**Kick-off: six-axis robot arm for welding**

Small fabrication shops can't find enough welders. They want a robot arm that guides a laser or arc torch along seams on tables and fixtures. We plan to build 400 a year. The control cabinet is a separate project. It supplies 220 V, and the arm ends at connectors on its base.

**Work**
- Load: 10 kg on the flange, with its centre of mass up to 80 mm in front of the flange and 50 mm off its axis.
- Reach: 1.48 m from the waist axis to the wrist centre.
- Many shops also mount a wire feeder of up to 6 kg on the arm.
- Travel, at least: waist 300°, shoulder and elbow 200° each, forearm roll 300°, wrist bend 240°, flange 600°.
- Speed in light moves, at least: 180°/s on the first three axes, 350°/s on the others.
- Repeatability: ±0.1 mm.
- Duty: two shifts, about 4,000 hours a year.

**Fit**
- Tool interface: ISO 9409-1-31.5-4-M5.
- Our pedestals have a 400 mm square top with four M16 threads on a 276 mm square. The feet must stand inside that top.
- Mass: 190 kg at most, the limit of the pedestal trolley.

**Surroundings**
- Air of 0 to 40 °C, with spatter, grinding dust and splashes. Fixtures crowd the arm, and whatever hangs off it gets burnt or torn.

**Safety and service**
- When the power fails, the arm stays where it is. After a three-week shutdown it still knows its position.
- If waist, shoulder or elbow runs away at full speed, it must be stopped without breaking the arm.
- A worn cable must be replaceable in the cell, without taking the joints apart.

**Cost**
- Aim for a works cost of USD 9,000 for the arm without its cabinet. At our volume, tooling counts as much as piece price.

---

**What the load asks of each joint**

The shoulder is worst off with the arm stretched out level. The load then hangs 1.55 m from it: 98 N x 1.55 m = 152 N m. I estimate another 260 N m for the links, so about 410 N m in all. The elbow needs about 165 N m. At the wrist, the load's lever is at most 0.22 m. That makes 22 N m on roll or bend, plus a little for the wrist itself. The flange needs 98 N x 0.05 m = 5 N m.

**Sharing out the reach**

The shoulder stands 160 mm ahead of the waist and 450 mm above the floor. The lower arm is 600 mm long. The forearm runs 705 mm, on an axis 180 mm above the elbow's. Stretched out, that gives 160 + 600 + √(705² + 180²) = 1,488 mm.

The offset leaves room for the roll drive above the elbow's barrel. The lower arm stands to one side, so the forearm stays in the middle plane.

**Where the elbow motor goes**

A parallel link would let the elbow motor sit at the shoulder. Motor and reducer weigh 6.7 kg, so this would save the shoulder 6.7 x 9.81 x 0.6 = 39 N m. But a parallelogram locks at its dead centres, 180° apart, and the brief wants 200°. I put the motor and reducer in line on the elbow axis, which allows 245°.

**Six drives**

Shoulder and elbow have bought cycloidal reducers of 121 to 1, whose own bearings carry the links. Allowing 80% efficiency:

- Waist: 4.8 N m x 3.5 x 32.54 x 0.8 = 437 N m. This axis lifts nothing.
- Shoulder: 6.4 x 121 x 0.8 = 620 N m from the motor. The reducer's 412 N m is a mean over its life.
- Elbow: 2.4 x 121 x 0.8 = 232 N m, against 165.

The wrist needs small reducers with little backlash, so it has strain wave sets. These drives are rated at 39 N m for roll, 34 for bend and 14 for the flange.

The waist motor could sit on the axis, but the cables would then have to go round the outside, among the spatter. Instead it stands beside the axis and drives a hollow reducer through a spur pair. Twelve cables and an earth wire rise through a sleeve of 42 mm bore.

**A wrist that two drives must pass**

A bend motor on its own axis would be 100 mm long, with 29 mm of reducer in line. That leaves no way across for the flange drive. Both motors therefore lie in the forearm, 136.5 and 189 mm behind the wrist, and drive toothed belts on opposite sides of the fork. Mitre gears turn the flange drive round the corner. This couples the flange to the bend, and the controller has to cancel it.

**Aluminium beyond the shoulder, iron below it**

The shoulder's reducer has next to nothing in hand. One more kilogram at the elbow adds 6. So the lower arm, elbow, forearm and wrist are A356-T6 castings, and only the base (grey iron) and the turret (ductile iron) are heavy.

Die casting would give thinner walls, but a die for a lower arm some 750 mm long would have to be paid off over 400 pieces a year. The cost aim decides for sand casting with cores. This asks for 1.2° of draft, 2 mm of machining stock and walls of even thickness. Both hubs of the lower arm are bored in one set-up, which keeps the axes parallel.

Round parts are turned: C45 for shafts, case-hardened 16MnCr5 for gears, 6061 for light rings. Flat parts are laser cut, and deburred wherever cables or hands touch them.

**Joints that go together every time**

A pilot centres each link on its reducer. Two round pins beside a pilot would fix the joint three times over, and scatter in the holes would stop some from closing. At the reducers I use diamond pins, which only hold the angle. Friction carries the working torque: at the shoulder, 12 screws x 24 kN x 0.15 x 40 mm = 1,730 N m, against a peak of 1,029.

**Stopping a runaway**

Shoulder and elbow hit polyurethane blocks, which take about 12 J per cm³. That makes 602 and 163 J, where 575 and 147 J arrive. But a motor that keeps pushing at its peak adds 1,029 N m x 0.166 rad = 171 J at the shoulder and 86 J at the elbow, too much for both. The waist brings 580 J. A soft S355 pin of 30 mm has a plastic moment of 30³/6 x 355 = 1,600 N m. Struck 54 mm above its root, it yields at 29.6 kN and bends about 20 mm, or 26 if the motor still pushes, where its well leaves 24. It is then replaced.

**Cables that bend inside the arm**

The harness runs through the castings. At shoulder and elbow it lies in a U that rolls as the joint turns, with the 4 mm encoder cables bent to 30 mm or more. Only the leads of the waist and shoulder motors come outside, at the turret, with their power cores in conduit. Their encoder cables are tied along it, and wound there in silicone-coated glass tape, because spatter would burn a bare jacket. Connectors in the lower arm and the elbow head divide the long cables, so one length can be drawn out with the joints bolted.

Every motor has a brake and an absolute encoder. A 2.6 Ah cell feeds the encoders 0.3 mA, enough for 8,700 hours. It sits on a hatch at the back.

**Keeping dirt out and grease in**

Lip seals, O-rings and flange sealant close the grease rooms. The elbow's two end covers, the fork's side covers and the connector panel sit on gaskets cut at 1.5 mm and squeezed to 1.2. The covers on the lower arm and on the elbow's small cable window have none, and dry joints would let splashes reach the cables and connectors behind them. So they are bedded in silicone sealant, which is renewed whenever one has been opened. A spray test must show whether the gaps between the turning rims, 2 mm at the waist and 1 mm at shoulder, elbow and roll, need seals too.

**Building it up**

The turret, with its reducer, goes onto the base. Then come the waist and shoulder motors, the lower arm, the elbow with its drives, and the forearm tube. The wrist is built on a bench and bolted on last. The harness is laid in link by link. Slots across the joints take a gauge key for setting zero. The wrist bend uses a pin, whose hole is sealed afterwards with a screw.

**Check against the brief**

- Load: met at rest by calculation, in motion to be tested. The roll bearing limits acceleration: weight puts 122 N m of tilt on it and it bears 258. Stretched out, the controller must keep a single axis to 6 rad/s² at the shoulder, 12 at the elbow or 11 at the waist.
- Wire feeder: met at rest by calculation, in motion to be tested. Even with its weight 1 m from the shoulder it adds 6 x 9.81 x 1 = 59 N m, or 469 in all, where the motor gives 620. The elbow then needs 165 + 6 x 9.81 x 0.4 = 189 of its 232. The shoulder reducer's 412 is a mean over its life, not a limit on holding, so a program's mean reach must stay within 1.25 m, or the reducer wears out before its 6,000 hours.
- Reach: met, 1,488 mm against 1,480.
- Travel: met, at 340, 250, 245, 360, 270 and 720°, against 300, 200, 200, 300, 240 and 600°. The forearm roll has no hard stop, so only the controller keeps its cables from twisting too far.
- Speed: met by gearing, at 200, 220, 220, 400, 430 and 720°/s in light moves, against 180 and 350.
- Repeatability: to be tested.
- Duty: missed until the lower arm's window and root are thickened against fatigue, the rest to be tested. The shoulder reducer's rating is for 6,000 hours at 412 N m, only a year and a half if every program ran at full stretch, so its life must be worked out from your programs.
- Tool interface: met, with the standard's bolt circle, threads, dowel hole, 20 mm recess and 40 mm rim. With the flange's own screws in its front face the rim would be 60 mm across, and a tool bored for 40 couldn't seat, so they are sunk in a shoulder 6 mm behind it. Pedestal: met, with feet 328 mm square on the 400 mm top, and holes on its 276 mm square.
- Supply: met, with 220 V motors and both connectors on the base.
- Mass: to be tested. 170 kg is an estimate, so the first arm must be weighed.
- Heat and dirt: to be tested. I expect the bend motor to run 46 K above the air at rated torque. The arm's own cables are guarded, though spatter can melt the PA6 conduit, which needs glass tape too. But the wrist has no way through for the torch's hose, which must hang outside, like the feeder's supply: there the brief is missed. Only a new, hollow wrist and wider ways through the other joints would take them in: would a heatproof sleeve do for you, strapped along the arm, with slack at the joints? The slack could still catch, and the flange couldn't make its full two turns with it.
- Power failure: brakes on all axes, holding to be tested. Position memory: met by calculation, if the cell is changed every six months: 4,380 hours and a shutdown's 504 make 4,884 of its 8,700.
- Runaway: missed unless the drive is cut before the stop, so the blocks and the pin's well must grow. With the drive cut, to be tested: I estimate 130 MPa at the shoulder's stop, where A356-T6 yields at 165.
- Cable change: planned for in the layout, to be tested on the first arm.
- Cost: not costed. Pieces and tooling must be quoted against the USD 9,000 before release. Sand castings, laser-cut plates, and bought motors and reducers serve it.

Other weak spots: the lower arm's cable window works at an estimated 59 MPa, where the casting bears about 60 for good, so it needs a fatigue test. The waist's peak puts some 65 MPa on corners at the lower arm's root. A crack would drop the arm, so the walls at both places must first be thickened until the stress is below 60 / 1.5 = 40 MPa, which adds weight. The reducers' hole circles are assumed and must be confirmed before castings are ordered. The small shaft keys and the snap bead of the shoulder's cable liner need a trial fit.

The model that follows has neither the lower arm's thicker walls nor a way for the torch's hose. It can't be released until both, and the runaway stops, are settled.

design.py (build123d, millimetres) builds the pieces and their assembly, and ends with product, the parts list, where each made piece names the folder of its shop programs. Its other words: bodies: what moves as one, the first standing still; joins: how the copies of a body hold; joints: a tree, each at 0 in the pose drawn; couples: gears, screws, belts and cables; cables: drawn only; order: each copy with the way it comes from, and how far; show: about six seconds of the product at work; stands: false if it is held, hung or bolted down; mounted: what a wall, door or bench holds; yearly: how many are made in a year; spec: the ratings, loads, sizes and flows of such a product; drives: what moves each axis; tools: tool points with their payload; tolerances: datums, sizes and fits that matter, by piece. Part 1 of 5:

FILE: design.py
"""Six-axis welding robot arm, 10 kg at 1.48 m. The castings are drawn in their link's frame, round pieces along z."""

import functools
import math
from typing import NamedTuple

from build123d import *


# ---------------------------------------------------------------- axes and pose
SHOULDER = (160, 450)  # axis 2: ahead of axis 1, above the floor
ARM_LENGTH = 600  # axis 2 to axis 3
ELBOW_OFFSET = 180  # axis 3 to axis 4
FOREARM_LENGTH = 705  # axis 3 to the wrist centre, along axis 4
ARM_LEAN = 17.5  # the lower arm leans back from upright
FOREARM_RISE = 10.7  # the forearm points above level
SHOULDER_REACH, ELBOW_REACH = (-90, 160), (-165, 80)  # from upright, forward; from square, downward. The arm would meet the turret's tray at -101
STOP_GAP = 1  # degrees from the end of an axis's reach to its stop

ARM = Pos(SHOULDER[0], 0, SHOULDER[1]) * Rot(0, -ARM_LEAN, 0)
ELBOW = ARM * Pos(0, 0, ARM_LENGTH) * Rot(0, ARM_LEAN - FOREARM_RISE, 0)
FOREARM = ELBOW * Pos(0, 0, ELBOW_OFFSET)
WRIST = FOREARM * Pos(FOREARM_LENGTH, 0, 0)
ROLL_AXIS = (0, ELBOW_OFFSET)  # y and z in the elbow's frame
ARM_TOP = (0, ARM_LENGTH)  # x and z in the arm's frame

# ---------------------------------------------------------------- shop standards
STOCK = 2  # machining allowance on castings
DRAFT = 1.2
LEAD_IN = 0.5  # chamfer on turned edges and the mouths of seats
SEAL_TAPER = 0.35  # the slope, about 20 degrees, over which a seal's lip climbs onto its shaft
SLIP = 0.04  # a pilot is this much under its bore
PRESS = 0.06  # a pressed spigot is this much over its bore
PIN_POSITION = 0.08  # the zone of the pin holes at axes 1 to 3, from their pilot; the reducers are ordered with the same
PITCH = {3: 0.5, 4: 0.7, 5: 0.8, 6: 1, 8: 1.25, 10: 1.5, 12: 1.75}
CLEAR = {3: 3.4, 4: 4.5, 5: 5.5, 6: 6.6, 8: 9, 10: 11, 16: 18}
HEAD = {3: 5.5, 4: 7, 5: 8.5, 6: 10, 8: 13, 10: 16}  # ISO 4762
SOCKET = {3: 2.5, 4: 3, 5: 4, 6: 5, 8: 6, 10: 8}
DRILL_POINT = 140
NOTCH = 6  # each axis but 5 is set to zero with a gauge key of this width, pushed from outside into a slot through the rim at either side of its joint
CORD, GROOVE = 2, (1.6, 2.6)  # O-ring cord; depth and width of its groove
CORNER_SEAT = 2.7  # an O-ring on a pilot lies in a chamfer of this size, which also leads the pilot in
FACE_CORD = 1.5  # where a pilot is too short for that, the O-ring lies in a V-groove as deep as its cord is thick
GASKET, GASKET_SHEET = 1.2, 1.5  # a flat gasket as the torque of its screws squeezes it, and as cut
UP = (Align.CENTER, Align.CENTER, Align.MIN)
HERE = Location()
WAYS = {"+X": (1, 0, 0), "-X": (-1, 0, 0), "+Y": (0, 1, 0), "-Y": (0, -1, 0), "+Z": (0, 0, 1), "-Z": (0, 0, -1)}


class Holes(NamedTuple):
    """Like holes in the face that looks toward way, at level. spots: the two other coordinates. kind: drill, tap, ream or flat (bottomed)."""
    way: str
    level: float
    spots: list
    d: float
    depth: float
    kind: str = "drill"
    sink: tuple = (0, 0)  # counterbore: diameter, depth
    fine: float = 0  # pitch of a fine thread
    frame: Location = HERE  # of a slanted face

    @property
    def pitch(self):
        return self.fine or PITCH[self.d]

    @property
    def core(self):
        return round(self.d - self.pitch + 0.01, 1)


class Seat(NamedTuple):
    """A round machined face or bore, cut from top down to floor. gap: the diameter that is already open in its floor."""
    way: str
    top: float
    floor: float
    d: float
    centre: tuple = (0, 0)
    gap: float = 0
    fit: bool = False  # a pilot or bearing seat, with a lead-in
    spigot: float = 0  # diameter of a pilot that stays standing in its middle
    lead: float = LEAD_IN


class Flat(NamedTuple):
    """A machined face inside an outline of (u, v, radius) corners, cut from top down to floor."""
    way: str
    top: float
    floor: float
    corners: list


class Channel(NamedTuple):
    """A milled arc round a centre, between two angles; its ends are round."""
    way: str
    top: float
    floor: float
    centre: tuple
    radius: float
    width: float
    angles: tuple


class Notch(NamedTuple):
    """A zero notch, which runs away from a centre between two radii; its ends are round."""
    way: str
    top: float
    floor: float
    centre: tuple
    angle: float
    radii: tuple


class Groove(NamedTuple):
    """A V-groove in a face, for an O-ring of this bore."""
    way: str
    level: float
    bore: float
    centre: tuple = (0, 0)


class Bevel(NamedTuple):
    """Breaks the outer lip of a channel; the point of the cutter runs tip deep."""
    channel: Channel
    size: float
    tip: float = 4

    @property
    def radius(self):
        return self.channel.radius + self.channel.width / 2 + self.size - self.tip


def point(way, level, spot=(0, 0)):
    u, v = spot
    return Vector({"X": (level, u, v), "Y": (u, level, v), "Z": (u, v, level)}[way[1]])


def facing(way, level, spot=(0, 0), turn=0):
    """The place whose z looks toward way."""
    return Location(Plane(point(way, level, spot), (0, 1, 0) if way[1] == "X" else (1, 0, 0), WAYS[way])) * Rot(0, 0, turn)


def across(axis, level):
    """The sketch plane square to an axis, with the two other coordinates as its own."""
    return {"X": Plane.YZ.offset(level), "Y": Plane.XZ.offset(-level), "Z": Plane.XY.offset(level)}[axis]


def polar(radius, angle, centre=(0, 0)):
    return centre[0] + radius * math.cos(math.radians(angle)), centre[1] + radius * math.sin(math.radians(angle))


def ring(pcd, count, start=0, centre=(0, 0)):
    return [polar(pcd / 2, start + k * 360 / count, centre) for k in range(count)]


def grid(us, vs):
    return [(u, v) for u in us for v in vs]


def oblong(u0, u1, v0, v1, r=0):
    return [(u0, v0, r), (u1, v0, r), (u1, v1, r), (u0, v1, r)]


def about(centre, half, r):
    return oblong(centre[0] - half, centre[0] + half, centre[1] - half, centre[1] + half, r)


def mirrored(half):
    """Corners below the u axis, from left to right, and their images above it."""
    return half + [(u, -v, r) for u, v, r in reversed(half) if v]


def circles(corners, grow=0.0):
    """The rounds of an anticlockwise outline of (u, v, radius) corners, grown all round, as (u, v, radius) centres; hollow ones have a negative radius."""
    out = []
    for before, (u, v, r), after in zip(corners[-1:] + corners, corners, corners[1:] + corners[:1]):
        a, b = Vector(u - before[0], v - before[1]).normalized(), Vector(after[0] - u, after[1] - v).normalized()
        r = math.copysign(r, a.cross(b).Z)
        r = r + grow if r * (r + grow) > 0 else 0
        inward = (r - grow) / (1 + a.dot(b))
        out.append((u - inward * (a.Y + b.Y), v + inward * (a.X + b.X), r))
    return out


def tangents(rounds):
    """For each round, where the outline meets it, its middle, and where the outline leaves it."""
    heads = [math.atan2(d - b, c - a) - math.asin((s - r) / math.hypot(c - a, d - b)) for (a, b, r), (c, d, s) in zip(rounds, rounds[1:] + rounds[:1])]
    out = []
    for (u, v, r), come, go in zip(rounds, heads[-1:] + heads, heads):
        sweep = (go - come) % math.tau if r > 0 else -((come - go) % math.tau)
        out.append([(u + r * math.sin(t), v - r * math.cos(t)) for t in (come, come + sweep / 2, come + sweep)])
    return out


def wrapped(rounds, grow=0.0):
    """The face inside lines drawn taut round the circles, grown all round."""
    rounds = [(u, v, r + grow) for u, v, r in rounds]
    arcs, edges = tangents(rounds), []
    for (start, middle, end), following, (_, _, r) in zip(arcs, arcs[1:] + arcs[:1], rounds):
        edges += [Edge.make_three_point_arc(start, middle, end)] if r else []
        edges += [Edge.make_line(end, following[0])] if math.dist(end, following[0]) > 1e-4 else []
    return Face(Wire(edges))


def outline(corners, grow=0.0):
    return wrapped(circles(corners, grow))


def spoke(centre, angle, r0, r1, half, r):
    """An oblong that points away from a centre."""
    return Pos(*centre) * Rot(0, 0, angle) * outline(oblong(r0, r1, -half, half, r))


def sector(centre, angles, r0, r1):
    """A piece of a ring."""
    inner, outer = ([polar(r, a, centre) for a in (angles[0], sum(angles) / 2, angles[1])] for r in (r0, r1))
    return Face(Wire([Edge.make_line(inner[0], outer[0]), Edge.make_three_point_arc(*outer), Edge.make_line(outer[2], inner[2]), Edge.make_three_point_arc(*inner[::-1])]))


def arc_slot(centre, radius, width, angles):
    half, (first, last) = width / 2, angles
    inner, outer = ([polar(r, a, centre) for a in (first, (first + last) / 2, last)] for r in (radius - half, radius + half))
    tips = [polar(half, a + turn, polar(radius, a, centre)) for a, turn in ((first, -90), (last, 90))]
    return Face(Wire([Edge.make_three_point_arc(*three) for three in (outer, (outer[2], tips[1], inner[2]), inner[::-1], (inner[0], tips[0], outer[0]))]))


def slab(face, axis, start, end, taper=0, mode=Mode.ADD):
    """Extrudes a face of the two other coordinates along an axis."""
    return extrude(across(axis, start) * face, abs(end - start), point("+" + axis, math.copysign(1, end - start)), taper=taper, mode=mode)


def rod(axis, start, end, d, centre=(0, 0), mode=Mode.ADD):
    with Locations(facing("+" + axis, min(start, end), centre)):
        Cylinder(d / 2, abs(end - start), align=UP, mode=mode)


def edges_at(shape, axis, level):
    """The edges that lie in a plane square to an axis."""
    k = "XYZ".index(axis)
    return ShapeList(e for e in shape.edges() if all(abs(tuple(e @ t)[k] - level) < 1e-3 for t in (0, 0.3, 0.7, 1)))


def half_section(points):
    """The face of (radius, z) points, for revolving about z."""
    return Face(Wire.make_polygon([(r, 0, z) for r, z in points]))


def hole_section(h):
    """Threads are plain, at the major diameter; the tap drill runs on three pitches."""
    cone = 1 / math.tan(math.radians(DRILL_POINT / 2))
    r, (sink_d, sink_depth) = h.d / 2, h.sink
    mouth = [(0, 0.1), (sink_d / 2, 0.1), (sink_d / 2, -sink_depth), (r, -sink_depth)] if sink_d else [(0, 0.1), (r, 0.1)]
    if h.kind == "tap":
        core, end = h.core / 2, h.depth + 3 * h.pitch
        return half_section(mouth + [(r, -h.depth), (core, -h.depth), (core, -end), (0, -end - core * cone)])
    return half_section(mouth + [(r, -h.depth), (0, -h.depth - r * cone * (h.kind != "flat"))])


def machine(*features):
    """Cuts seats, flats, channels, bevels, grooves and holes from the part that is being built."""
    tools = []
    for f in features:
        if isinstance(f, Holes):
            hole = Solid.revolve(hole_section(f), 360, Axis.Z)
            tools += [hole.moved(f.frame * facing(f.way, f.level, spot)) for spot in f.spots]
        elif isinstance(f, Seat):
            r, depth = f.d / 2, abs(f.top - f.floor)
            mouth = [(r + f.lead, 0), (r, -f.lead)] if f.fit else [(r, 0)]
            section = half_section([(f.spigot / 2, 0), *mouth, (r, -depth), (f.spigot / 2, -depth)])
            tools.append(Solid.revolve(section, 360, Axis.Z).moved(facing(f.way, f.top, f.centre)))
        elif isinstance(f, Groove):
            r = (f.bore + FACE_CORD) / 2
            tools.append(Solid.revolve(half_section([(r - FACE_CORD, 0), (r + FACE_CORD, 0), (r, -FACE_CORD)]), 360, Axis.Z).moved(facing(f.way, f.level, f.centre)))
        elif isinstance(f, Bevel):
            c, down = f.channel, point(f.channel.way, -sum(WAYS[f.channel.way]))
            plane, section = across(c.way[1], c.top), [(f.radius - f.tip, 0), (f.radius + f.tip, 0), (f.radius, f.tip * down.dot(across(c.way[1], 0).z_dir))]
            tools.append(plane * Pos(*c.centre) * Rot(0, 0, c.angles[0]) * Solid.revolve(half_section(section), c.angles[1] - c.angles[0], Axis.Z))
            tools += [Solid.make_cone(f.tip - 0.02, 0, f.tip - 0.02, Plane(point(c.way, c.top, polar(f.radius, angle, c.centre)), z_dir=down)) for angle in c.angles]
        else:
            if isinstance(f, Channel):
                face = arc_slot(f.centre, f.radius, f.width, f.angles)
            elif isinstance(f, Notch):
                face = wrapped([(*polar(r, f.angle, f.centre), NOTCH / 2) for r in f.radii])
            else:
                face = outline(f.corners)
            tools.append(Solid.extrude(across(f.way[1], f.top) * face, point(f.way, f.floor - f.top)))
    add(tools, mode=Mode.SUBTRACT)


def cored(*seats, out=2 * STOCK):
    """Adds to a core what leaves stock in these bores. It stands out of each mouth."""
    for s in seats:
        sign = sum(WAYS[s.way])
        rod(s.way[1], s.top + sign * out, s.floor + sign * (STOCK if s.gap < s.d - 2 * STOCK else -2 * STOCK), s.d - 2 * STOCK, s.centre)


def plug_thread(way, level, spots, depth=10):
    return Holes(way, level, spots, 8, depth, "tap", fine=1)


def grease_port(way, level, spots, depth, d=4, thread=10):
    """M8 x 1 plugs, and the passages under them."""
    return plug_thread(way, level, spots, thread), Holes(way, level, spots, d, depth)


def dowel_holes(way, level, spots, d, length):
    """For half of each dowel's length."""
    return Holes(way, level, spots, d, length / 2 + 1, "ream")


def heads(h, lift=0):
    """Where the screws of these holes bear."""
    return [h.frame * facing(h.way, h.level, spot) * Pos(0, 0, lift - h.sink[1]) for spot in h.spots]


def threads(*groups):
    return [{"male": False, "d": h.d, "pitch": h.pitch, "from": list(place.position), "to": list((place * Pos(0, 0, h.sink[1] - h.depth)).position)}
            for h in groups if isinstance(h, Holes) and h.kind == "tap" for place in heads(h)]


class Turned(NamedTuple):
    """A round piece along z, from start. outside and inside: (diameter, z at which it ends); inside, 0 is solid."""
    start: float
    outside: list
    inside: list = []
    tapers: dict = {}  # corners (diameter, z) that a lip seal or a bore is pushed over: how long their taper is


def turned_points(t):
    """The half section, anticlockwise, with a lead-in on every outer corner that has room for one."""
    def side(steps):
        return [(d / 2, z) for (d, end), (_, begin) in zip(steps, [(0, t.start), *steps]) for z in (begin, end)]

    corners, out = side(t.outside) + side(t.inside or [(0, t.outside[-1][1])])[::-1], []
    corners = [p for before, p, after in zip(corners[-1:] + corners, corners, corners[1:] + corners[:1]) if p[0] or before[0] or after[0]]
    for before, here, after in zip(corners[-1:] + corners, corners, corners[1:] + corners[:1]):
        a, b = Vector(here) - Vector(before), Vector(after) - Vector(here)
        c = min(LEAD_IN, round(0.3 * min(a.length, b.length), 1))
        if length := t.tapers.get((2 * here[0], here[1])):
            out += [tuple(Vector(here) + way * (length if way.Y else length * SEAL_TAPER))[:2] for way in (-a.normalized(), b.normalized())]
        elif a.cross(b).Z > 0 and here[0] > 0 and c > 0.15:
            out += [tuple(Vector(here) - a.normalized() * c)[:2], tuple(Vector(here) + b.normalized() * c)[:2]]
        else:
            out.append(here)
    return [p for p, after in zip(out, out[1:] + out[:1]) if math.dist(p, after) > 1e-6]


def turn(t):
    revolve(half_section(turned_points(t)), Axis.Z)


def oval(z, x0, x1, y0, y1, n):
    """A level section: n = 2 is an ellipse, 4 nearly square."""
    x, y, pull = (x0 + x1) / 2, (y0 + y1) / 2, (2 ** (-1 / n) - 0.5) / 0.375
    frame = [Vector(*p, z) for p in ((x, y1), (x0, y1), (x0, y), (x0, y0), (x, y0), (x1, y0), (x1, y), (x1, y1), (x, y1))]
    return Face(Wire([Edge.make_bezier(a, a + (c - a) * pull, b + (c - b) * pull, b) for a, c, b in zip(frame[::2], frame[1::2], frame[2::2])]))


# ---------------------------------------------------------------- bought units
class Servo(NamedTuple):
    """An AC servo with holding brake and absolute encoder. Its flange lies on z = 0 and its shaft points up."""
    name: str
    side: float
    body: float  # flange to the end of the brake
    cap: tuple  # encoder cap: diameter, length
    notch: float  # corners are cut away over the screws
    flange: float
    pilot: tuple  # diameter, height
    pcd: float
    screw: int
    shaft: tuple  # diameter, length from the flange
    key: tuple  # width, length; a shaft without a key has a flat
    end: int  # thread in the shaft's end
    plug: float  # size of the keyed plugs, which stand on the +y side
    plugs: tuple  # how far behind the flange each one is
    mouth: str  # where their cables leave
    grams: int

    @property
    def collar(self):
        return self.pilot[1] + 2


SERVOS = {
    1: Servo("AC servo motor 1.5 kW, 4.8 N m, 220 V, 130 frame, 24 V brake, 17-bit absolute encoder", 130, 130, (88, 46), 22, 12, (110, 6), 145, 8, (22, 55), (6, 32), 6, 22, (36, 64), "+X", 7200),
    2: Servo("AC servo motor 2 kW, 6.4 N m, 220 V, 130 frame, 24 V brake, 17-bit absolute encoder", 130, 150, (88, 42), 22, 12, (110, 6), 145, 8, (22, 48), (6, 32), 6, 22, (84, 124), "-X", 8400),
    3: Servo("AC servo motor 750 W, 2.4 N m, 220 V, 80 frame, 24 V brake, 17-bit absolute encoder", 80, 100, (62, 26), 14, 10, (70, 3), 90, 6, (19, 35), (6, 20), 5, 14, (84,), "+Z", 2900),
    4: Servo("AC servo motor 400 W, 1.27 N m, 220 V, 60 frame, 24 V brake, 17-bit absolute encoder", 60, 92, (46, 22), 10, 7, (50, 3), 70, 5, (14, 25), (5, 12), 4, 12, (50,), "+X", 1600),
    5: Servo("AC servo motor 200 W, 0.64 N m, 220 V, 60 frame, 24 V brake, 17-bit absolute encoder", 60, 78, (46, 22), 10, 7, (50, 3), 70, 5, (11, 27), (), 0, 10, (66,), "+X", 1200),
    6: Servo("AC servo motor 150 W, 0.48 N m, 220 V, 40 frame, 24 V brake, 17-bit absolute encoder", 40, 90, (30, 22), 8, 5, (30, 3), 46, 4, (8, 27), (), 0, 9, (60,), "-X", 760),
}
KEYWAY = {3: (1.8, 1.4), 5: (3, 2.3), 6: (3.5, 2.8)}  # DIN 6885: depth in the shaft, in the hub
BRAKE_SHARE = 0.25  # of a servo's body
SHAFT_FLAT = 0.5
SET_SCREW_AT = 11.5  # from the flange of a belt motor


def servo_holes(m):
    return Holes("-Z", -m.flange, ring(m.pcd, 4, 45), CLEAR[m.screw], m.flange)


def servo_end(m):
    return Holes("+Z", m.shaft[1], [(0, 0)] if m.end else [], m.end or 3, 3 * m.end, "tap")


def servo_section(m):
    with BuildSketch() as section:
        RectangleRounded(m.side, m.side - 2 * m.notch, m.side / 50)
        RectangleRounded(m.side - 2 * m.notch, m.side, m.side / 50)
    return section.sketch


def plug_mouth(m, k=0):
    """Where a cable leaves the plug, and its way."""
    return Vector(0, m.side / 2 + m.plug / 2, -m.plugs[k]) + Vector(WAYS[m.mouth]) * m.plug / 2, Vector(WAYS[m.mouth])


def key_place(d, width, z):
    return Location(Plane((d / 2 - KEYWAY[width][0], 0, z), (0, 0, 1), (1, 0, 0)))


def servo_key_place(m):
    return key_place(m.shaft[0], m.key[0], m.shaft[1] - m.key[1] / 2 - 3)


@functools.cache
def make_key(width, length):
    with BuildPart() as key:
        with BuildSketch():
            SlotOverall(length, width)
        extrude(amount=width)
    return key.part


def hub_keyway(bore, width, start, end):
    slab(outline(oblong(0, bore / 2 + KEYWAY[width][1], -width / 2, width / 2)), "Z", start, end, mode=Mode.SUBTRACT)


def plug_housings(m, places):
    for z in places:
        with Locations((0, m.side / 2 + m.plug / 2, -z)):
            Box(m.plug, m.plug, m.plug)


def make_servo_stator(m):
    back = -m.body * (1 - BRAKE_SHARE)
    with BuildPart() as stator:
        with BuildSketch():
            Rectangle(m.side, m.side)
            Circle(m.pcd / 2 + 1.25 * m.screw, mode=Mode.INTERSECT)
        extrude(amount=-m.flange)
        slab(servo_section(m), "Z", -m.flange, back)
        rod("Z", 0, m.pilot[1], m.pilot[0] - SLIP)
        chamfer(edges_at(stator.part, "Z", m.pilot[1]), LEAD_IN)
        plug_housings(m, [z for z in m.plugs if -z > back])
        rod("Z", back, -m.flange, 0.5 * m.side + 1, mode=Mode.SUBTRACT)  # air gap
        rod("Z", back, m.pilot[1], m.shaft[0] + 4.1, mode=Mode.SUBTRACT)
        machine(servo_holes(m))
    return stator.part


def make_servo_brake(m):
    front = -m.body * (1 - BRAKE_SHARE)
    with BuildPart() as brake:
        slab(servo_section(m), "Z", front, -m.body)
        plug_housings(m, [z for z in m.plugs if -z <= front])
        rod("Z", -m.body, front, m.shaft[0] + 4.1, mode=Mode.SUBTRACT)
    return brake.part


def make_servo_encoder(m):
    with BuildPart() as cap:
        rod("Z", -m.body - m.cap[1], -m.body, m.cap[0])
        fillet(edges_at(cap.part, "Z", -m.body - m.cap[1]), m.side / 40)
        rod("Z", -m.body - m.cap[1] / 2, -m.body, m.shaft[0] + 1, mode=Mode.SUBTRACT)
    return cap.part


def make_servo_rotor(m):
    d, length = m.shaft
    with BuildPart() as rotor:
        turn(Turned(-m.body - m.cap[1] / 2 + 1, [(d, 1 - m.body), (d + 4, 0.1 - m.body * (1 - BRAKE_SHARE)), (0.5 * m.side, -m.flange - 0.1), (d + 4, m.collar), (d - SLIP, length)]))
        if m.key:
            add(make_key(*m.key).moved(servo_key_place(m)), mode=Mode.SUBTRACT)
            machine(servo_end(m))
        else:
            slab(outline(oblong(d / 2 - SHAFT_FLAT, d, -d, d)), "Z", m.collar + 1, length, mode=Mode.SUBTRACT)
    return rotor.part


class Cycloid(NamedTuple):
    """A two-stage cycloidal reducer with its main bearings and seal. The output face lies on z = 0, the body below."""
    name: str
    od: float
    flange: tuple  # its faces, below the output face
    body: float  # also the case's pilot
    length: float
    carrier: float
    bore: float
    spigot: float
    case_holes: Holes
    carrier_holes: Holes
    dowel: tuple  # diameter, length
    dowel_spots: list
    grams: tuple  # case, carrier, input


BOLT_GROUP_R, BOLT_GROUPS, BOLT_GROUP = 35, (0, 180), (-39, -13, 13, 39)  # the threads of reducer 3 lie in two groups, between its crankshafts
CYCLOIDS = {
    1: Cycloid("cycloidal reducer, hollow, size 50C, 32.54 to 1, 490 N m", 222, (-36, -58), 182, 68, 150, 49, 0,
               Holes("+Z", -36, ring(208, 8), CLEAR[8], 22), Holes("+Z", 0, ring(124, 8, 22.5), 10, 20, "tap"), (10, 20), ring(124, 2), (6200, 7200, 1200)),
    2: Cycloid("cycloidal reducer, size 42N, 121 to 1, 412 N m", 159, (-24, -44), 130, 60, 116, 35, 50,
               Holes("+Z", -24, ring(146, 16, 11.25), CLEAR[6], 20), Holes("+Z", 0, ring(80, 12, 15), 8, 16, "tap"), (8, 20), ring(96, 2), (2400, 3700, 220)),
    3: Cycloid("cycloidal reducer, size 25N, 121 to 1, 245 N m", 133, (-22, -42), 108, 58, 94, 31, 44,
               Holes("-Z", -42, ring(122, 12, 15), 6, 15, "tap"), Holes("+Z", 0, [polar(BOLT_GROUP_R, middle + angle) for middle in BOLT_GROUPS for angle in BOLT_GROUP], 8, 16, "tap"), (6, 20), ring(70, 2, 58), (1500, 2150, 150)),
}  # outer sizes of their class; the hole circles are assumed
CYCLOID_RING = 5  # from the flange to the middle of the pilot's O-ring groove
SPIGOT = 4
CARRIER_PORT = Holes("+Z", 0, [(0, -62)], 6, CYCLOIDS[1].length)  # grease leaves reducer 1 through its carrier, the others through their bores
CENTRE_SHAFT = Turned(84, [(66, 120), (96, 128), (64 - SLIP, 150), (60, 160)], [(50, 160)])  # input of reducer 1, at its height in the robot
CENTRE_THREADS = Holes("+Z", 128, ring(80, 6), 6, 8, "tap")


def make_cycloid_case(c):
    groove = c.flange[1] - CYCLOID_RING
    with BuildPart() as case:
        turn(Turned(-c.length, [(c.body - SLIP, groove - GROOVE[1] / 2), (c.body - 2 * GROOVE[0], groove + GROOVE[1] / 2), (c.body - SLIP, c.flange[1]), (c.od, c.flange[0]), (c.body, -5)],
                    [(c.carrier + 0.1, c.flange[1]), (c.carrier + 6.1, c.flange[0]), (c.carrier + 0.1, -5)]))
        machine(c.case_holes)
    return case.part


def make_cycloid_carrier(c):
    outside = [(c.carrier, c.flange[1] + 0.05), (c.carrier + 6, c.flange[0] - 0.05), (c.carrier - SLIP, 0)]
    with BuildPart() as carrier:
        if c.spigot:
            turn(Turned(-c.length, outside + [(c.spigot - SLIP, SPIGOT)], [(c.bore, SPIGOT)]))
        else:
            turn(Turned(-c.length, outside, [(CENTRE_SHAFT.outside[0][0] + 0.1, -41.9), (c.bore, 0)]))
            machine(CARRIER_PORT)
        machine(c.carrier_holes, dowel_holes("+Z", 0, c.dowel_spots, *c.dowel))
    return carrier.part


def make_centre_shaft():
    with BuildPart() as shaft:
        turn(CENTRE_SHAFT)
        machine(CENTRE_THREADS)
    return shaft.part


def input_gear_seat(m):
    """Where the screw bears that draws an input gear onto its motor's shaft."""
    return m.shaft[1] + 7


def make_input_gear(m, c, length):
    """The reducer's own input gear, in its motor's frame. The teeth on its tip work inside the reducer."""
    with BuildPart() as gear:
        turn(Turned(m.collar, [(c.bore - 1, m.shaft[1] + 5), (c.bore - 10, length)], [(m.shaft[0], m.shaft[1] + 1), (CLEAR[m.end], input_gear_seat(m)), (HEAD[m.end] + 2, length)]))
        hub_keyway(m.shaft[0], m.key[0], m.collar, m.shaft[1] + 1)
    return gear.part


class WaveUnit(NamedTuple):
    """A housed strain wave reducer with crossed roller bearing and output seal. Its flange seats on z = 0, the output looks up."""
    name: str
    od: float
    flange: float
    body: float
    depth: float
    face: float  # height of the output face
    output: float
    shaft: float
    bore: float
    end: float  # diameter of the input end
    housing_holes: Holes
    output_holes: Holes
    input_holes: Holes
    dowel: tuple  # diameter, length
    dowel_spots: list
    grams: tuple  # housing, output, input

    @property
    def recess(self):
        return self.shaft + 5


WAVES = {
    4: WaveUnit("strain wave reducer, hollow shaft unit size 25, 50 to 1, 39 N m", 115, 9, 90, 27.5, 21, 76, 35, 29, 42,
                Holes("+Z", 9, ring(102, 12, 15), CLEAR[4], 9), Holes("+Z", 21, ring(57, 12), 4, 9, "tap"), Holes("-Z", -33.5, ring(35.5, 6), 3, 7, "tap"), (4, 12), ring(57, 1, 15), (1430, 420, 200)),
    6: WaveUnit("strain wave reducer, unit size 17 with open input, 50 to 1, 16 N m", 84, 7, 64, 28.5, 20, 57, 24, 19, 32,
                Holes("+Z", 7, ring(74, 12, 15), CLEAR[3], 7), Holes("+Z", 20, ring(50, 8, 22.5), 3, 9, "tap"), Holes("-Z", -34.5, ring(25.5, 6), 3, 7, "tap"), (3, 10), ring(50, 1), (680, 200, 120)),
}  # outer sizes of their class; the hole circles are assumed


def make_wave_housing(w):
    with BuildPart() as housing:
        turn(Turned(-w.depth, [(w.body - SLIP, 0), (w.od - SLIP, w.flange), (w.body, w.face - 1)], [(w.end + 0.1, 4 - w.depth), (w.shaft + 0.1, 2), (w.output + 2.1, 8), (w.output + 0.1, w.face - 1)]))
        machine(w.housing_holes)
    return housing.part


def make_wave_output(w):
    with BuildPart() as output:
        turn(Turned(2.05, [(w.output + 2, 7.95), (w.output, w.face)], [(w.shaft + 0.1, w.face - 2.5), (w.recess, w.face)]))
        machine(w.output_holes, dowel_holes("+Z", w.face, w.dowel_spots, *w.dowel))
    return output.part


def make_wave_input(w):
    with BuildPart() as shaft:
        turn(Turned(w.input_holes.level, [(w.end - SLIP, 3.95 - w.depth), (w.shaft, w.face - 3)], [(w.bore, w.face - 3)]))
        machine(w.input_holes)
    return shaft.part


# The cup set of axis 5, at its places along that axis
CUP_SET = "strain wave reducer, cup set size 20 with inward hub, 80 to 1, 34 N m"
CUP_FOOT, CUP_BOSS, SPLINE_SEAT, SPLINE_TOP = 24, 28.3, 45.3, 52.8
SPLINE_D, CUP_D, CUP_BORE, GENERATOR_HUB = 70, 50.5, 16, 40.6
SPLINE_RING, CUP_RING = ring(62, 12, 15), ring(24, 8, 22.5)
CUP_DOWEL, CUP_DOWEL_SPOTS = (3, 10), ring(27, 2, 90)
SPLINE_SEAL = (55, 1)  # the O-ring at each face of the circular spline: bore, cord
BELT_SHAFT, BELT_KEY = 10, (3, 8)
PULLEY_SEAT = 59  # outer face of the bearing behind each driven pulley
GENERATOR_TOP = PULLEY_SEAT - 5


def make_circular_spline():
    with BuildPart() as spline:
        turn(Turned(SPLINE_SEAT, [(SPLINE_D - SLIP, SPLINE_TOP)], [(CUP_D + 0.3, SPLINE_TOP)]))
        machine(Holes("+Z", SPLINE_TOP, SPLINE_RING, CLEAR[3], 8))
    return spline.part


def make_flexspline():
    with BuildPart() as cup:
        turn(Turned(CUP_FOOT, [(32, CUP_FOOT + 1), (CUP_D, SPLINE_TOP - 0.3)], [(CUP_BORE, CUP_BOSS), (CUP_D - 1.6, SPLINE_TOP - 0.3)]))
        machine(Seat("+Z", CUP_BOSS, CUP_FOOT + 1.8, CUP_D - 1.6, spigot=32), Holes("+Z", CUP_BOSS, CUP_RING, CLEAR[5], 5), Holes("+Z", CUP_BOSS, CUP_DOWEL_SPOTS, CUP_DOWEL[0], 5))
    return cup.part


def make_wave_generator():
    with BuildPart() as plug:
        turn(Turned(GENERATOR_HUB, [(21, SPLINE_SEAT), (CUP_D - 1.8, SPLINE_TOP - 0.5), (12.6, GENERATOR_TOP)], [(BELT_SHAFT, GENERATOR_TOP)]))
        machine(Seat("+Z", SPLINE_TOP, SPLINE_SEAT + 3, 43.5, spigot=40))  # between the races of its thin bearing
        hub_keyway(BELT_SHAFT, BELT_KEY[0], GENERATOR_HUB, GENERATOR_TOP)
    return plug.part


BEARINGS = {"686": (6, 13, 5), "6800": (10, 19, 5), "6002": (15, 32, 9), "6810": (50, 65, 7), "6812": (60, 78, 10)}  # sealed
THIN_SECTION = 50


@functools.cache
def make_bearing_ring(size, inner):
    bore, outside, width = BEARINGS[size]
    split = bore + 0.32 * (outside - bore)
    with BuildPart() as race:
        rod("Z", 0, width, split if inner else outside)
        if bore >= THIN_SECTION:  # the row of balls
            play = 0 if inner else 0.05
            rod("Z", 0.3 * width - play, 0.7 * width + play, split + 3 + 2 * play, mode=Mode.ADD if inner else Mode.SUBTRACT)
        rod("Z", 0, width, bore if inner else split + 0.1, mode=Mode.SUBTRACT)
        chamfer(race.edges().filter_by(GeomType.CIRCLE).group_by(SortBy.RADIUS)[0 if inner else -1], 0.3)
    return race.part


@functools.cache
def make_o_ring(bore, cord=CORD):
    with BuildPart() as o_ring:
        Torus(bore / 2 + cord / 2, cord / 2)
    return o_ring.part


@functools.cache
def make_lip_seal(shaft, outside, width):
    r, h = shaft / 2, (outside - shaft) / 2
    section = [(0.9, 0), (1.02, 0.1), (1.02, 0.9), (0.9, 1), (0.72, 1), (0.72, 0.28), (0.3, 0.28), (0.4, 0.6), (0.4, 0.9), (0.2, 0.9), (-0.03, 0.72), (0.15, 0.28), (0.2, 0)]
    with BuildPart() as seal:
        revolve(half_section([(r + a * h, b * width) for a, b in section]), Axis.Z)
    return seal.part


def hex_socket(across_flats, top, depth):
    with BuildSketch(Plane.XY.offset(top)) as socket:
        RegularPolygon(across_flats / 2, 6, major_radius=False)
    extrude(socket.sketch, -depth, mode=Mode.SUBTRACT)


@functools.cache
def make_screw(standard, d, length):
    """ISO 4762 cap screws, ISO 7380 button screws, and headless ISO 4026 set screws and DIN 906 plugs."""
    r, tip = d / 2, min(0.12 * d, 0.6)
    shank = [(0, -length), (r - tip, -length), (r, tip - length), (r, 0)]
    with BuildPart() as screw:
        if standard == "ISO4762":
            revolve(half_section(shank + [(HEAD[d] / 2, 0), (HEAD[d] / 2, 0.9 * d), (0.45 * HEAD[d], d), (0, d)]), Axis.Z)
            hex_socket(SOCKET[d], d, 0.55 * d)
        elif standard == "ISO7380":
            revolve(half_section(shank + [(0.95 * d, 0), (0.95 * d, 0.08 * d), (0.86 * d, 0.22 * d), (0.66 * d, 0.41 * d), (0.39 * d, 0.55 * d), (0, 0.55 * d)]), Axis.Z)
            hex_socket(0.62 * d, 0.55 * d, 0.33 * d)
        else:
            revolve(half_section(shank + [(0, 0)]), Axis.Z)
            hex_socket(d / 2, 0, 0.4 * length)
    return screw.part


@functools.cache
def make_washer(bore, outside, thickness):
    with BuildPart() as washer:
        rod("Z", 0, thickness, outside)
        Hole(bore / 2)
    return washer.part


@functools.cache
def make_dowel(d, length):
    with BuildPart() as dowel:
        rod("Z", 0, length, d)
        chamfer(dowel.edges().filter_by(GeomType.CIRCLE), d / 10)
    return dowel.part


DIAMOND_PRESS = {3: 0.01, 4: 0.02, 6: 0.02, 8: 0.02, 10: 0.02}  # how much a p6 shank is over its size
DIAMOND_LAND, DIAMOND_FLANK = 0.25, 30  # a land's width, as a share of the diameter; the slope of the flats


@functools.cache
def make_diamond_pin(d, length):
    """The round shank ends under the joint's face. The head bears on two lands, toward +y and -y, and is free along x."""
    shank, head, land, slope = length / 2 - LEAD_IN, d - SLIP, DIAMOND_LAND * d, math.tan(math.radians(DIAMOND_FLANK))
    tip = math.sqrt(head**2 - land**2) / 2 + land / 2 / slope
    with BuildPart() as pin:
        rod("Z", 0, shank, d + DIAMOND_PRESS[d])
        rod("Z", shank, length, head)
        chamfer(edges_at(pin.part, "Z", 0) + edges_at(pin.part, "Z", length), d / 10)
        with BuildSketch(Plane.XY.offset(shank)):
            Circle(d)
            Polygon((tip * slope, 0), (0, tip), (-tip * slope, 0), (0, -tip), mode=Mode.SUBTRACT)
        extrude(amount=length - shank, mode=Mode.SUBTRACT)
    return pin.part


TERMINAL_D, TERMINAL_THICKNESS, TERMINAL_BARREL = 9.5, 0.8, (4, 6.5, 11.3)  # crimp ring terminals, M5; barrel: diameter, start, end


@functools.cache
def make_ring_terminal():
    d, start, end = TERMINAL_BARREL
    with BuildPart() as terminal:
        rod("Z", 0, TERMINAL_THICKNESS, TERMINAL_D)
        slab(outline(oblong(0, start + 0.6, -1.7, 1.7)), "Z", 0, TERMINAL_THICKNESS)
        rod("X", start, end, d, (0, d / 2 + 0.05))
        rod("X", start + 0.6, end, d - 2 * TERMINAL_THICKNESS, (0, d / 2 + 0.05), mode=Mode.SUBTRACT)
        rod("Z", 0, TERMINAL_THICKNESS, 5.3, mode=Mode.SUBTRACT)
    return terminal.part


class Buffer(NamedTuple):
    """A polyurethane block that stands on z = 0, with a counterbored hole for its screw. Struck, it takes 12 J a cm3 by the time it is squeezed to half."""
    size: tuple
    screw: int
    seat: float  # where the screw's head bears


# At full speed, with the greatest load, the feeder, the geared rotor and the fall, shoulder and elbow bring 575 and 147 J; less their holes, the blocks take 602 and 163.
BUFFERS = {2: Buffer((44, 32, 38), 6, 7), 3: Buffer((22, 26, 26), 4, 5)}


@functools.cache
def make_buffer(b):
    with BuildPart() as block:
        slab(outline(oblong(-b.size[0] / 2, b.size[0] / 2, -b.size[1] / 2, b.size[1] / 2, 2)), "Z", 0, b.size[2])
        machine(Holes("+Z", b.size[2], [(0, 0)], CLEAR[b.screw], b.size[2], sink=(HEAD[b.screw] + 1, b.size[2] - b.seat)))
    return block.part


def radial(centre, angle):
    """The frame whose x points away from a level axis, at this angle; its z looks toward growing angles."""
    return Pos(centre[0], 0, centre[1]) * Rot(0, -angle, 0)


def buffer_thread(b, centre, angle, sense, spot):
    """For a buffer whose struck face lies at this angle, and looks toward growing angles if sense is 1. spot: radius and y."""
    return Holes("+Z" if sense > 0 else "-Z", -sense * b.size[2], [spot], b.screw, 2 * b.screw + 1, "tap", frame=radial(centre, angle))


CLIP_WIDTH, CLIP_BAND, CLIP_LINER = 12, 0.8, 1.5  # P-clips
CLIP_LEG, CLIP_NUT = 2 * CLIP_BAND, (9, 3.5)  # a clinch nut: diameter, height


def clip_reach(d):
    """From a P-clip's screw, which stands at its origin, to the middle of its loop, which lies toward -x."""
    return d / 2 + 7


def clip_loop(d):
    return Vector(-clip_reach(d), 0, d / 2 + CLIP_LINER + CLIP_BAND)


@functools.cache
def make_clip_band(d, nut=False):
    x, _, z = clip_loop(d)
    with BuildPart() as band:
        slab(outline([(x, -CLIP_WIDTH / 2, 0), (6, -CLIP_WIDTH / 2, 4.8), (6, CLIP_WIDTH / 2, 4.8), (x, CLIP_WIDTH / 2, 0)]), "Z", 0, CLIP_LEG)
        rod("Y", -CLIP_WIDTH / 2, CLIP_WIDTH / 2, 2 * z - 0.1, (x, z))
        rod("Y", -CLIP_WIDTH, CLIP_WIDTH, d + 2 * CLIP_LINER, (x, z), mode=Mode.SUBTRACT)
        if nut:
            rod("Z", CLIP_LEG, CLIP_LEG + CLIP_NUT[1], CLIP_NUT[0])
        rod("Z", 0, CLIP_LEG + CLIP_NUT[1], 5 if nut else 5.3, mode=Mode.SUBTRACT)
    return band.part


@functools.cache
def make_clip_liner(d):
    x, _, z = clip_loop(d)
    with BuildPart() as liner:
        rod("Y", -CLIP_WIDTH / 2, CLIP_WIDTH / 2, d + 2 * CLIP_LINER, (x, z))
        rod("Y", -CLIP_WIDTH, CLIP_WIDTH, d, (x, z), mode=Mode.SUBTRACT)
    return liner.part


# Each cable is parted in the lower arm, and those of the wrist again in the head, by a latching connector that snaps into a bracket
BRACKET_SHEET, SOCKET_CUTOUT, SOCKET_PLAY = 1.5, (13, 7), 0.1
SOCKET_BACK, SOCKET_MOUTH, PLUG_BACK = -12, 7.5, 15  # from the bracket's face


def socket_outline(grow=0.0, centre=(0, 0)):
    return Pos(*centre) * outline(oblong(-SOCKET_CUTOUT[0] / 2, SOCKET_CUTOUT[0] / 2, -SOCKET_CUTOUT[1] / 2, SOCKET_CUTOUT[1] / 2, 0.5), grow)


@functools.cache
def make_socket():
    side = SOCKET_CUTOUT[0] / 2 - SOCKET_PLAY
    with BuildPart() as socket:
        slab(socket_outline(-SOCKET_PLAY), "Z", SOCKET_BACK, SOCKET_MOUTH)
        slab(socket_outline(1), "Z", -BRACKET_SHEET, 0)
        slab(outline([(-side - 0.5, BRACKET_SHEET, 0), (side + 0.5, BRACKET_SHEET, 0), (side, BRACKET_SHEET + 2.5, 0), (-side, BRACKET_SHEET + 2.5, 0)]), "Y", -1.5, 1.5)  # barbs
        slab(socket_outline(-1), "Z", -BRACKET_SHEET, SOCKET_MOUTH, mode=Mode.SUBTRACT)
    return socket.part


@functools.cache
def make_plug():
    top = SOCKET_CUTOUT[1] / 2 - SOCKET_PLAY
    with BuildPart() as plug:
        slab(socket_outline(-SOCKET_PLAY), "Z", SOCKET_MOUTH, PLUG_BACK)
        slab(socket_outline(-1 - SOCKET_PLAY), "Z", 0, SOCKET_MOUTH)
        slab(outline(oblong(-2, 2, top, top + 1.2)), "Z", SOCKET_MOUTH - 3, PLUG_BACK - 1)  # latch
    return plug.part


# HTD 3M belts, 9 wide, on 24-tooth pulleys
BELT_PITCH, BELT_WIDTH, PULLEY_TEETH = 3, 9, 24
BELT_TEETH = {5: 115, 6: 150}
BELT_SPAN = {axis: (teeth - PULLEY_TEETH) * BELT_PITCH / 2 for axis, teeth in BELT_TEETH.items()}
PULLEY_R = PULLEY_TEETH * BELT_PITCH / math.tau
BELT_BACK, BELT_LAND, BELT_TOOTH = 0.8, 0.38, [(0.35, 1.15), (0.65, 0.94), (0.88, 0.55), (1.1, 0)]
PULLEY_FACE, PULLEY_FLANGE, PULLEY_FLANGE_D = 10.3, 1.2, 26
BELT_SEAL = (13, 19, 3)  # a lip seal between each belt and its grease room: shaft, outside, width
BELT_SEAL_AT = PULLEY_SEAT + 0.8
PULLEY_LOW = BELT_SEAL_AT + BELT_SEAL[2] + 0.5
PULLEY_TOP = PULLEY_LOW + PULLEY_FACE
PULLEY_WASHER = PULLEY_TOP - 1.3
MOTOR_LEDGE = 46  # flanges of the belt motors, from the forearm's middle
PULLEY_SET_THREAD = [{"male": False, "d": 4, "pitch": 0.7, "from": [10, 0, MOTOR_LEDGE + SET_SCREW_AT], "to": [4, 0, MOTOR_LEDGE + SET_SCREW_AT]}]


@functools.cache
def make_pulley(bore, driven):
    """At its place along the belt's axes. A driven pulley has a keyway, and no flanges, so that the belt slides on; a motor's pulley has flanges, and a hub with a set screw."""
    r = PULLEY_R - BELT_LAND
    with BuildPart() as pulley:
        with BuildSketch(Plane.XY.offset(PULLEY_LOW)):
            Circle(r)
            with PolarLocations(r, PULLEY_TEETH):
                RectangleRounded(2.56, 2, 0.88, mode=Mode.SUBTRACT)
        extrude(amount=PULLEY_TOP - PULLEY_LOW)
        if driven:
            rod("Z", PULLEY_WASHER, PULLEY_TOP, 14, mode=Mode.SUBTRACT)
            hub_keyway(bore, BELT_KEY[0], 0, PULLEY_TOP)
        else:
            for low in (PULLEY_LOW - PULLEY_FLANGE, PULLEY_TOP):
                rod("Z", low, low + PULLEY_FLANGE, PULLEY_FLANGE_D)
            rod("Z", MOTOR_LEDGE + 7, PULLEY_LOW - PULLEY_FLANGE, 20)
            rod("X", 0, 11, 4, (0, MOTOR_LEDGE + SET_SCREW_AT), mode=Mode.SUBTRACT)
        rod("Z", 0, PULLEY_TOP + PULLEY_FLANGE, bore, mode=Mode.SUBTRACT)
    return pulley.part


def make_belt(axis):
    """Round the driven pulley at the origin and the motor's pulley behind it."""
    span, half_turn = BELT_SPAN[axis], math.pi * PULLEY_R

    def along(s, h):
        s %= 2 * (span + half_turn)
        back, s = divmod(s, span + half_turn)
        x, y = (span / 2 - s, PULLEY_R + h) if s < span else polar(PULLEY_R + h, 90 + math.degrees((s - span) / PULLEY_R), (-span / 2, 0))
        return (-x - span / 2, -y) if back else (x - span / 2, y)

    flank = [(u, -BELT_LAND - depth) for u, depth in BELT_TOOTH]
    inside = [along(k * BELT_PITCH + u, h) for k in range(BELT_TEETH[axis]) for u, h in [(-u, h) for u, h in flank[::-1]] + flank]
    middle = (PULLEY_LOW + PULLEY_TOP) / 2
    with BuildPart() as belt:
        back = wrapped([(-span, 0, PULLEY_R + BELT_BACK), (0, 0, PULLEY_R + BELT_BACK)]).outer_wire()
        slab(Face(back, [Wire.make_polygon(inside)]), "Z", middle - BELT_WIDTH / 2, middle + BELT_WIDTH / 2)
    return belt.part

class Gear(NamedTuple):
    module: float
    teeth: float
    backlash: float = 0.08

    @property
    def pitch_r(self):
        return self.module * self.teeth / 2

    @property
    def tip_d(self):
        return self.module * (self.teeth + 2)

    def flank(self):
        """From root to tip: radius, and degrees from the tooth's middle. The pressure angle is 20 degrees."""
        base, root = self.pitch_r * math.cos(math.radians(20)), self.pitch_r - 1.25 * self.module
        involute = lambda r: math.tan(a := math.acos(min(base / r, 1))) - a
        half = (math.pi * self.module / 2 - self.backlash) / 2 / self.pitch_r + involute(self.pitch_r)
        return [(r, math.degrees(half - involute(r))) for r in (root, self.pitch_r - 0.7 * self.module, self.pitch_r, self.pitch_r + 0.5 * self.module, self.tip_d / 2)]


MITRE = Gear(1.25, 20, 0.15)  # a pair of stock mitre gears
MITRE_BACK, MITRE_FRONT, MITRE_FACE, MITRE_HUB, MITRE_BORE, MITRE_PIN = 23, 8.5, 5.5, 18, 8, (3, 18, 19)  # pin: diameter, length, place


@functools.cache
def make_mitre_gear():
    """The cones' apex lies at the origin. The teeth are those of the back cone's spur gear, drawn toward the apex."""
    cone, lean = MITRE.pitch_r * math.sqrt(2), math.sqrt(0.5)
    spur = Gear(MITRE.module, MITRE.teeth * math.sqrt(2), MITRE.backlash)
    heel = lambda h, share=1.0: (share * (cone + h) * lean, share * (cone - h) * lean)
    toe, m = 1 - MITRE_FACE / cone, MITRE.module
    side = [(r, 180 / spur.teeth - a) for r, a in spur.flank()]
    side.append((side[-1][0] + 0.4 * m, side[-1][1] * 1.1))
    gap = [Vector(heel(r - cone)[0], 0, heel(r - cone)[1]).rotate(Axis.Z, way * a * math.sqrt(2)) for way in (1, -1) for r, a in side[::way]]
    gap = [p * (cone / lean / (p.X + p.Z)) for p in gap]
    with BuildPart() as gear:
        revolve(half_section([(MITRE_BORE / 2, MITRE_FRONT + 1), (heel(-1.6 * m, toe)[0], MITRE_FRONT + 1), heel(m, toe), heel(m), heel(-2.4 * m), (MITRE_HUB / 2, heel(-2.4 * m)[1]),
                              (MITRE_HUB / 2, MITRE_BACK), (MITRE_BORE / 2, MITRE_BACK)]), Axis.Z)
        space = Solid.make_loft([Wire.make_polygon([p * share for p in gap]) for share in (0.5, 1.1)], ruled=True)
        add([space.rotate(Axis.Z, (k + 0.5) * 360 / MITRE.teeth) for k in range(MITRE.teeth)], mode=Mode.SUBTRACT)
        rod("X", -MITRE_HUB, MITRE_HUB, MITRE_PIN[0], (0, MITRE_PIN[2]), mode=Mode.SUBTRACT)
    return gear.part


@functools.cache
def make_pin(d, length):
    with BuildPart() as pin:
        rod("Z", 0, length, d)
        chamfer(pin.edges().filter_by(GeomType.CIRCLE), d / 10)
        Hole(d / 4)
    return pin.part


def cut_teeth(gear, start, end):
    """Hobs the blank that is being built; a tooth stands on +x."""
    flank, step, edges = gear.flank(), 360 / gear.teeth, []
    for k in range(gear.teeth):
        rising, falling = ([polar(r, k * step + way * a) for r, a in flank] for way in (-1, 1))
        edges += [Edge.make_spline(rising), Edge.make_three_point_arc(rising[-1], polar(gear.tip_d / 2 + 0.02, k * step), falling[-1]), Edge.make_spline(falling[::-1]),
                  Edge.make_line(falling[0], polar(flank[0][0], (k + 1) * step - flank[0][1]))]
    slab(Face(Wire.make_circle(gear.tip_d), [Wire(edges)]), "Z", start, end, mode=Mode.SUBTRACT)


# ---------------------------------------------------------------- base
PLATE_HALF, PLATE_TOP, PLATE_ROUND = 161, 22, 2
FOOT_HALF, FOOT_GAP, FOOT_RISE = 164, 36, 3  # the feet's outer and inner edges; the rest stands clear of the floor
DRUM_D, DRUM_TOP, DRUM_BORE = 316, 166, 294
BOX_BACK, BOX_FRONT, BOX_HALF, BOX_TOP, NECK_HALF, BOX_WALL = -281, -220, 141, 146, 46, 9
BOX_WINDOW = oblong(-124, 124, 26, 126, 10)
UNDER_DECK_D, DECK_LOW, DECK_TOP, CARRIER_FACE = 270, 26, 39, 42
SLEEVE_D, SLEEVE_BORE = 48, 42
# The waist's stop is a soft steel pin that bends in its well and is then replaced. Full speed, with the greatest load, the feeder and the geared rotor, is 580 J:
# its plastic moment of 1600 N m gives 29.6 kN at the striker, over 20 of the 24 mm that the well leaves
WAIST_STOP, STOP_SOCKET_TOP, STOP_PIN_D = (-177, 0), 100, 30
STOP_WELL = [(STOP_SOCKET_TOP, 16.5, 18), (BOX_TOP + 1, 18, 36.5)]  # height, half length, half width
STOP_PIN = Turned(50, [(STOP_PIN_D - SLIP, BOX_TOP + 2), (20, DRUM_TOP)])
STOP_BLOCK_BACK, STOP_BLOCK_LOW = WAIST_STOP[0] - 27, STOP_PIN.start - 9  # the block round the pin's socket
OUTLET_1_HEIGHT = 34

BASE_FLOOR = Flat("-Z", -STOCK, 0, oblong(-FOOT_HALF - 2, FOOT_HALF + 2, -FOOT_HALF - 2, FOOT_HALF + 2))
BASE_BACK = Flat("-X", BOX_BACK - 6, BOX_BACK, oblong(-BOX_HALF - 2, BOX_HALF + 2, -7, BOX_TOP + 2))
BASE_RIM = Seat("+Z", DRUM_TOP + STOCK, DRUM_TOP, DRUM_D + 4, gap=DRUM_BORE - 4)
DECK_BOSS = Seat("+Z", CARRIER_FACE + 3 + STOCK, CARRIER_FACE + 3, 172, gap=44)
CARRIER_SEAT = Seat("+Z", CARRIER_FACE + 3, CARRIER_FACE, CYCLOIDS[1].carrier, gap=44, fit=True)
DECK_UNDER = Seat("-Z", DECK_LOW - STOCK, DECK_LOW, 154, gap=44)
SLEEVE_SEAT = Seat("-Z", DECK_LOW, CARRIER_FACE + 1, SLEEVE_D, gap=SLEEVE_D, fit=True)
ANCHORS = Holes("+Z", PLATE_TOP, grid((-138, 138), (-138, 138)), CLEAR[16], PLATE_TOP + STOCK)  # M16 floor anchors
FLOOR_DOWELS = Holes("-Z", 0, [(-148, -104), (-148, 104)], 12, PLATE_TOP + 1, "ream")
CARRIER_BOLTS = Holes("-Z", DECK_LOW, CYCLOIDS[1].carrier_holes.spots, CLEAR[10], 22)
SLEEVE_THREADS = Holes("-Z", DECK_LOW, ring(64, 4, 45), 5, 10, "tap")
BASE_CLIPS = Holes("-X", BOX_FRONT - 17, [(-72, 60.5), (-54, 107)], 5, 9, "tap")  # reached through the panel's window
# A plate in a ledge shuts the base toward the floor
FLOOR_SHEET, FLOOR_LEDGE, FLOOR_PLAY = 1.5, FOOT_RISE + STOCK, 0.5
FLOOR_SEAT = Seat("-Z", 0, FLOOR_LEDGE, UNDER_DECK_D + 21, gap=UNDER_DECK_D - 4)
FLOOR_TONGUE = Flat("-Z", 0, FLOOR_LEDGE, oblong(BOX_FRONT - 30, -120, -47.5, 47.5, 10.5))
FLOOR_THREADS = Holes("-Z", FLOOR_LEDGE, ring(UNDER_DECK_D + 11, 6, 30) + grid([BOX_FRONT], (-41.5, 41.5)), 4, 9, "tap")
STOP_SOCKET = Seat("+Z", STOP_SOCKET_TOP, STOP_PIN.start, STOP_PIN_D, WAIST_STOP)
STOP_PIN_THREAD = Holes("+Y", NECK_HALF - 1, [(WAIST_STOP[0], 62)], 8, 35, "tap")
CARRIER_DOWELS = dowel_holes("+Z", CARRIER_FACE, CYCLOIDS[1].dowel_spots, *CYCLOIDS[1].dowel)
WAIST_DRAIN = Holes("+Z", CARRIER_FACE, [(x, -y) for x, y in CARRIER_PORT.spots], CARRIER_PORT.d, CARRIER_FACE - OUTLET_1_HEIGHT - 1)
WAIST_OUTLET = grease_port("+Y", DRUM_D / 2, [(0, OUTLET_1_HEIGHT)], DRUM_D / 2 - WAIST_DRAIN.spots[0][1] - 1, 7)
BASE_NOTCH = Notch("+Z", DRUM_TOP, DRUM_TOP - 4, (0, 0), 60, (153, 160))
BASE_EARTH = Holes("-X", BOX_FRONT - 22, [(96, 76)], 5, 9, "tap")
PANEL_THREADS = Holes("-X", BOX_BACK, grid((-128, -43, 43, 128), (17, 135)), 5, 11, "tap")


@functools.cache
def base_skin():
    lean = math.tan(math.radians(DRAFT))
    with BuildPart() as plate:
        slab(outline(mirrored([(BOX_FRONT - 20, 0.5 - BOX_HALF, 0), (-150, 0.5 - BOX_HALF, 0), (-150, -PLATE_HALF, 0), (PLATE_HALF, -PLATE_HALF, 10)])), "Z", FOOT_RISE, PLATE_TOP, DRAFT)
        fillet(edges_at(plate.part, "Z", PLATE_TOP), PLATE_ROUND)
    with BuildPart() as feet:
        for sx, sy in grid((-1, 1), (-1, 1)):
            foot = outline(oblong(*sorted((sx * FOOT_GAP, sx * FOOT_HALF)), *sorted((sy * FOOT_GAP, sy * FOOT_HALF)), 6))
            slab(foot, "Z", FOOT_RISE, PLATE_TOP, DRAFT)
            slab(foot, "Z", FOOT_RISE, -STOCK, DRAFT)
        fillet(edges_at(feet.part, "Z", PLATE_TOP), PLATE_ROUND)
    with BuildPart() as base:
        slab(outline(mirrored([(BOX_BACK - 20, -BOX_HALF, 10), (BOX_FRONT, -BOX_HALF, 10), (BOX_FRONT, -NECK_HALF, 5), (-152, -NECK_HALF, 12), (-136, -76, 10), (-110, -76, 10)])), "Z", FOOT_RISE, BOX_TOP, DRAFT)
        fillet(edges_at(base.part, "Z", BOX_TOP), 5)
        split(bisect_by=Plane((BOX_BACK - 5.5, 0, FOOT_RISE), z_dir=(1, 0, -lean)))
        revolve(half_section([(0, FOOT_RISE), (DRUM_D / 2 + 2, FOOT_RISE), (DRUM_D / 2 + 2, PLATE_TOP), (DRUM_D / 2 + 0.6, PLATE_TOP + 1.2), (DRUM_D / 2, PLATE_TOP + 3.5),
                              (DRUM_D / 2 - lean * (DRUM_TOP - PLATE_TOP), DRUM_TOP + STOCK), (0, DRUM_TOP + STOCK)]), Axis.Z)
        add([plate.part, feet.part])
        blend = [(BOX_FRONT - 4, 6 - BOX_HALF, 0), (BOX_FRONT + 3, 6 - BOX_HALF, 6), (BOX_FRONT + 3, -NECK_HALF - 3, 2), (-150, -NECK_HALF - 3, 0)]
        slab(outline(mirrored(blend)), "Z", PLATE_TOP - 0.5, PLATE_TOP + 3.5, 45)
        x = WAIST_STOP[0]
        loft([Pos(0, 0, z) * outline(oblong(x - a, x + a, -b, b, 12)) for z, a, b in STOP_WELL], mode=Mode.SUBTRACT)
    return base.part


@functools.cache
def base_room():
    """Above and below the deck, and in the neck and the box"""
    neck = NECK_HALF - BOX_WALL - 1
    with BuildPart() as under:
        rod("Z", -STOCK - 1, DECK_LOW, UNDER_DECK_D)
        for angle in (0, 60, 120, 240, 300):  # ribs
            slab(Rot(0, 0, angle) * outline(oblong(82, 150, -6, 6, 5)), "Z", 7, DECK_LOW, mode=Mode.SUBTRACT)
        rod("Z", DECK_LOW - STOCK, DECK_LOW, DECK_UNDER.d - 4, mode=Mode.SUBTRACT)
    with BuildPart() as room:
        rod("Z", DECK_TOP, DRUM_TOP + STOCK + 1, DRUM_BORE)
        fillet(edges_at(room.part, "Z", DECK_TOP), 6)
        rod("Z", DECK_TOP, DECK_BOSS.top, DECK_BOSS.d - 4, mode=Mode.SUBTRACT)
        rod("Z", 0, DECK_BOSS.top, SLEEVE_D - 2 * STOCK)
        slab(outline(oblong(-9, 9, DECK_BOSS.d / 2 - 6, DRUM_D / 2)), "Z", DECK_TOP, DECK_TOP + 5, mode=Mode.SUBTRACT)  # over the grease outlet
        add(under.part)
        slab(outline(oblong(BOX_FRONT - 20, -100, 0.5 - neck, neck - 0.5)), "Z", -STOCK - 1, DECK_LOW)  # cable channel
        slab(outline(oblong(BOX_FRONT - 20, -164, 14, BOX_TOP - BOX_WALL, 6)), "Y", -neck, neck)
        slab(outline(oblong(BOX_BACK + 17, BOX_FRONT - BOX_WALL - 1, FOOT_RISE + BOX_WALL, BOX_TOP - BOX_WALL, 6)), "Y", BOX_WALL + 2 - BOX_HALF, BOX_HALF - BOX_WALL - 2)
        slab(outline(BOX_WINDOW), "X", BOX_BACK - 8, BOX_BACK + 25)
        slab(outline(oblong(STOP_BLOCK_BACK, -DRUM_BORE / 2 - 4, STOP_BLOCK_LOW, BOX_TOP, 6)), "Y", -neck, neck, mode=Mode.SUBTRACT)  # round the stop pin
        rod("X", BASE_EARTH.level, BOX_FRONT, 16, BASE_EARTH.spots[0], mode=Mode.SUBTRACT)
        for y, z in BASE_CLIPS.spots:
            slab(outline(oblong(y - 8, y + 8, *sorted((z - math.copysign(8, 80 - z), z + math.copysign(20, 80 - z))), 7)), "X", BASE_CLIPS.level, BOX_FRONT, mode=Mode.SUBTRACT)
    return room.part


def make_base():
    with BuildPart() as base:
        add(base_skin())
        add(base_room(), mode=Mode.SUBTRACT)
        machine(BASE_FLOOR, BASE_BACK, BASE_RIM, DECK_BOSS, CARRIER_SEAT, DECK_UNDER, SLEEVE_SEAT, FLOOR_SEAT, FLOOR_TONGUE)
        machine(ANCHORS, FLOOR_DOWELS, CARRIER_BOLTS, CARRIER_DOWELS, SLEEVE_THREADS, BASE_CLIPS, PANEL_THREADS, BASE_EARTH, FLOOR_THREADS)
        machine(STOP_SOCKET, STOP_PIN_THREAD, WAIST_DRAIN, *WAIST_OUTLET, BASE_NOTCH)
    return base.part


def make_floor_plate():
    with BuildPart() as plate:
        with BuildSketch():
            Circle(FLOOR_SEAT.d / 2 - FLOOR_PLAY)
            add(outline(FLOOR_TONGUE.corners, -FLOOR_PLAY))
            with Locations(FLOOR_THREADS.spots):
                Circle(CLEAR[4] / 2, mode=Mode.SUBTRACT)
        extrude(amount=FLOOR_SHEET)
    return plate.part


def make_stop_pin():
    with BuildPart() as pin:
        turn(STOP_PIN)
    return pin.part


# The connector panel and what it carries, in the panel's frame, whose z looks into the box
PANEL_THICKNESS = 6
PANEL = facing("+X", BOX_BACK - GASKET - PANEL_THICKNESS)
PANEL_OUTLINE = oblong(-136, 136, 9, 143, 6)
CONNECTORS = {"Power": (55, 47), "Encoder": (55, 105)}
CONNECTOR_SIZES = {"Power": (140, 108, 130), "Encoder": (113, 82, 103)}  # heavy-duty connectors, sizes 24B and 16B: length of flange, of cut-out, and between the screws
CONNECTOR_WIDTH, CONNECTOR_FLANGE, CONNECTOR_CUTOUT, CONNECTOR_INSIDE = 43, 4, 35, 18
MODULE_PITCH, MODULES = 14.7, {40: (4, grid((-3.3, 3.3), (-7, 7))), 16: (3, grid((-3, 3), (-10.5, -3.5, 3.5, 10.5))), 10: (2, grid((-4, 0, 4), (-9, -3, 3, 9)))}  # by amperes
POWER_MODULES = (40, 40, 16, 16, None, 10)  # a blank module parts the brakes from the phases
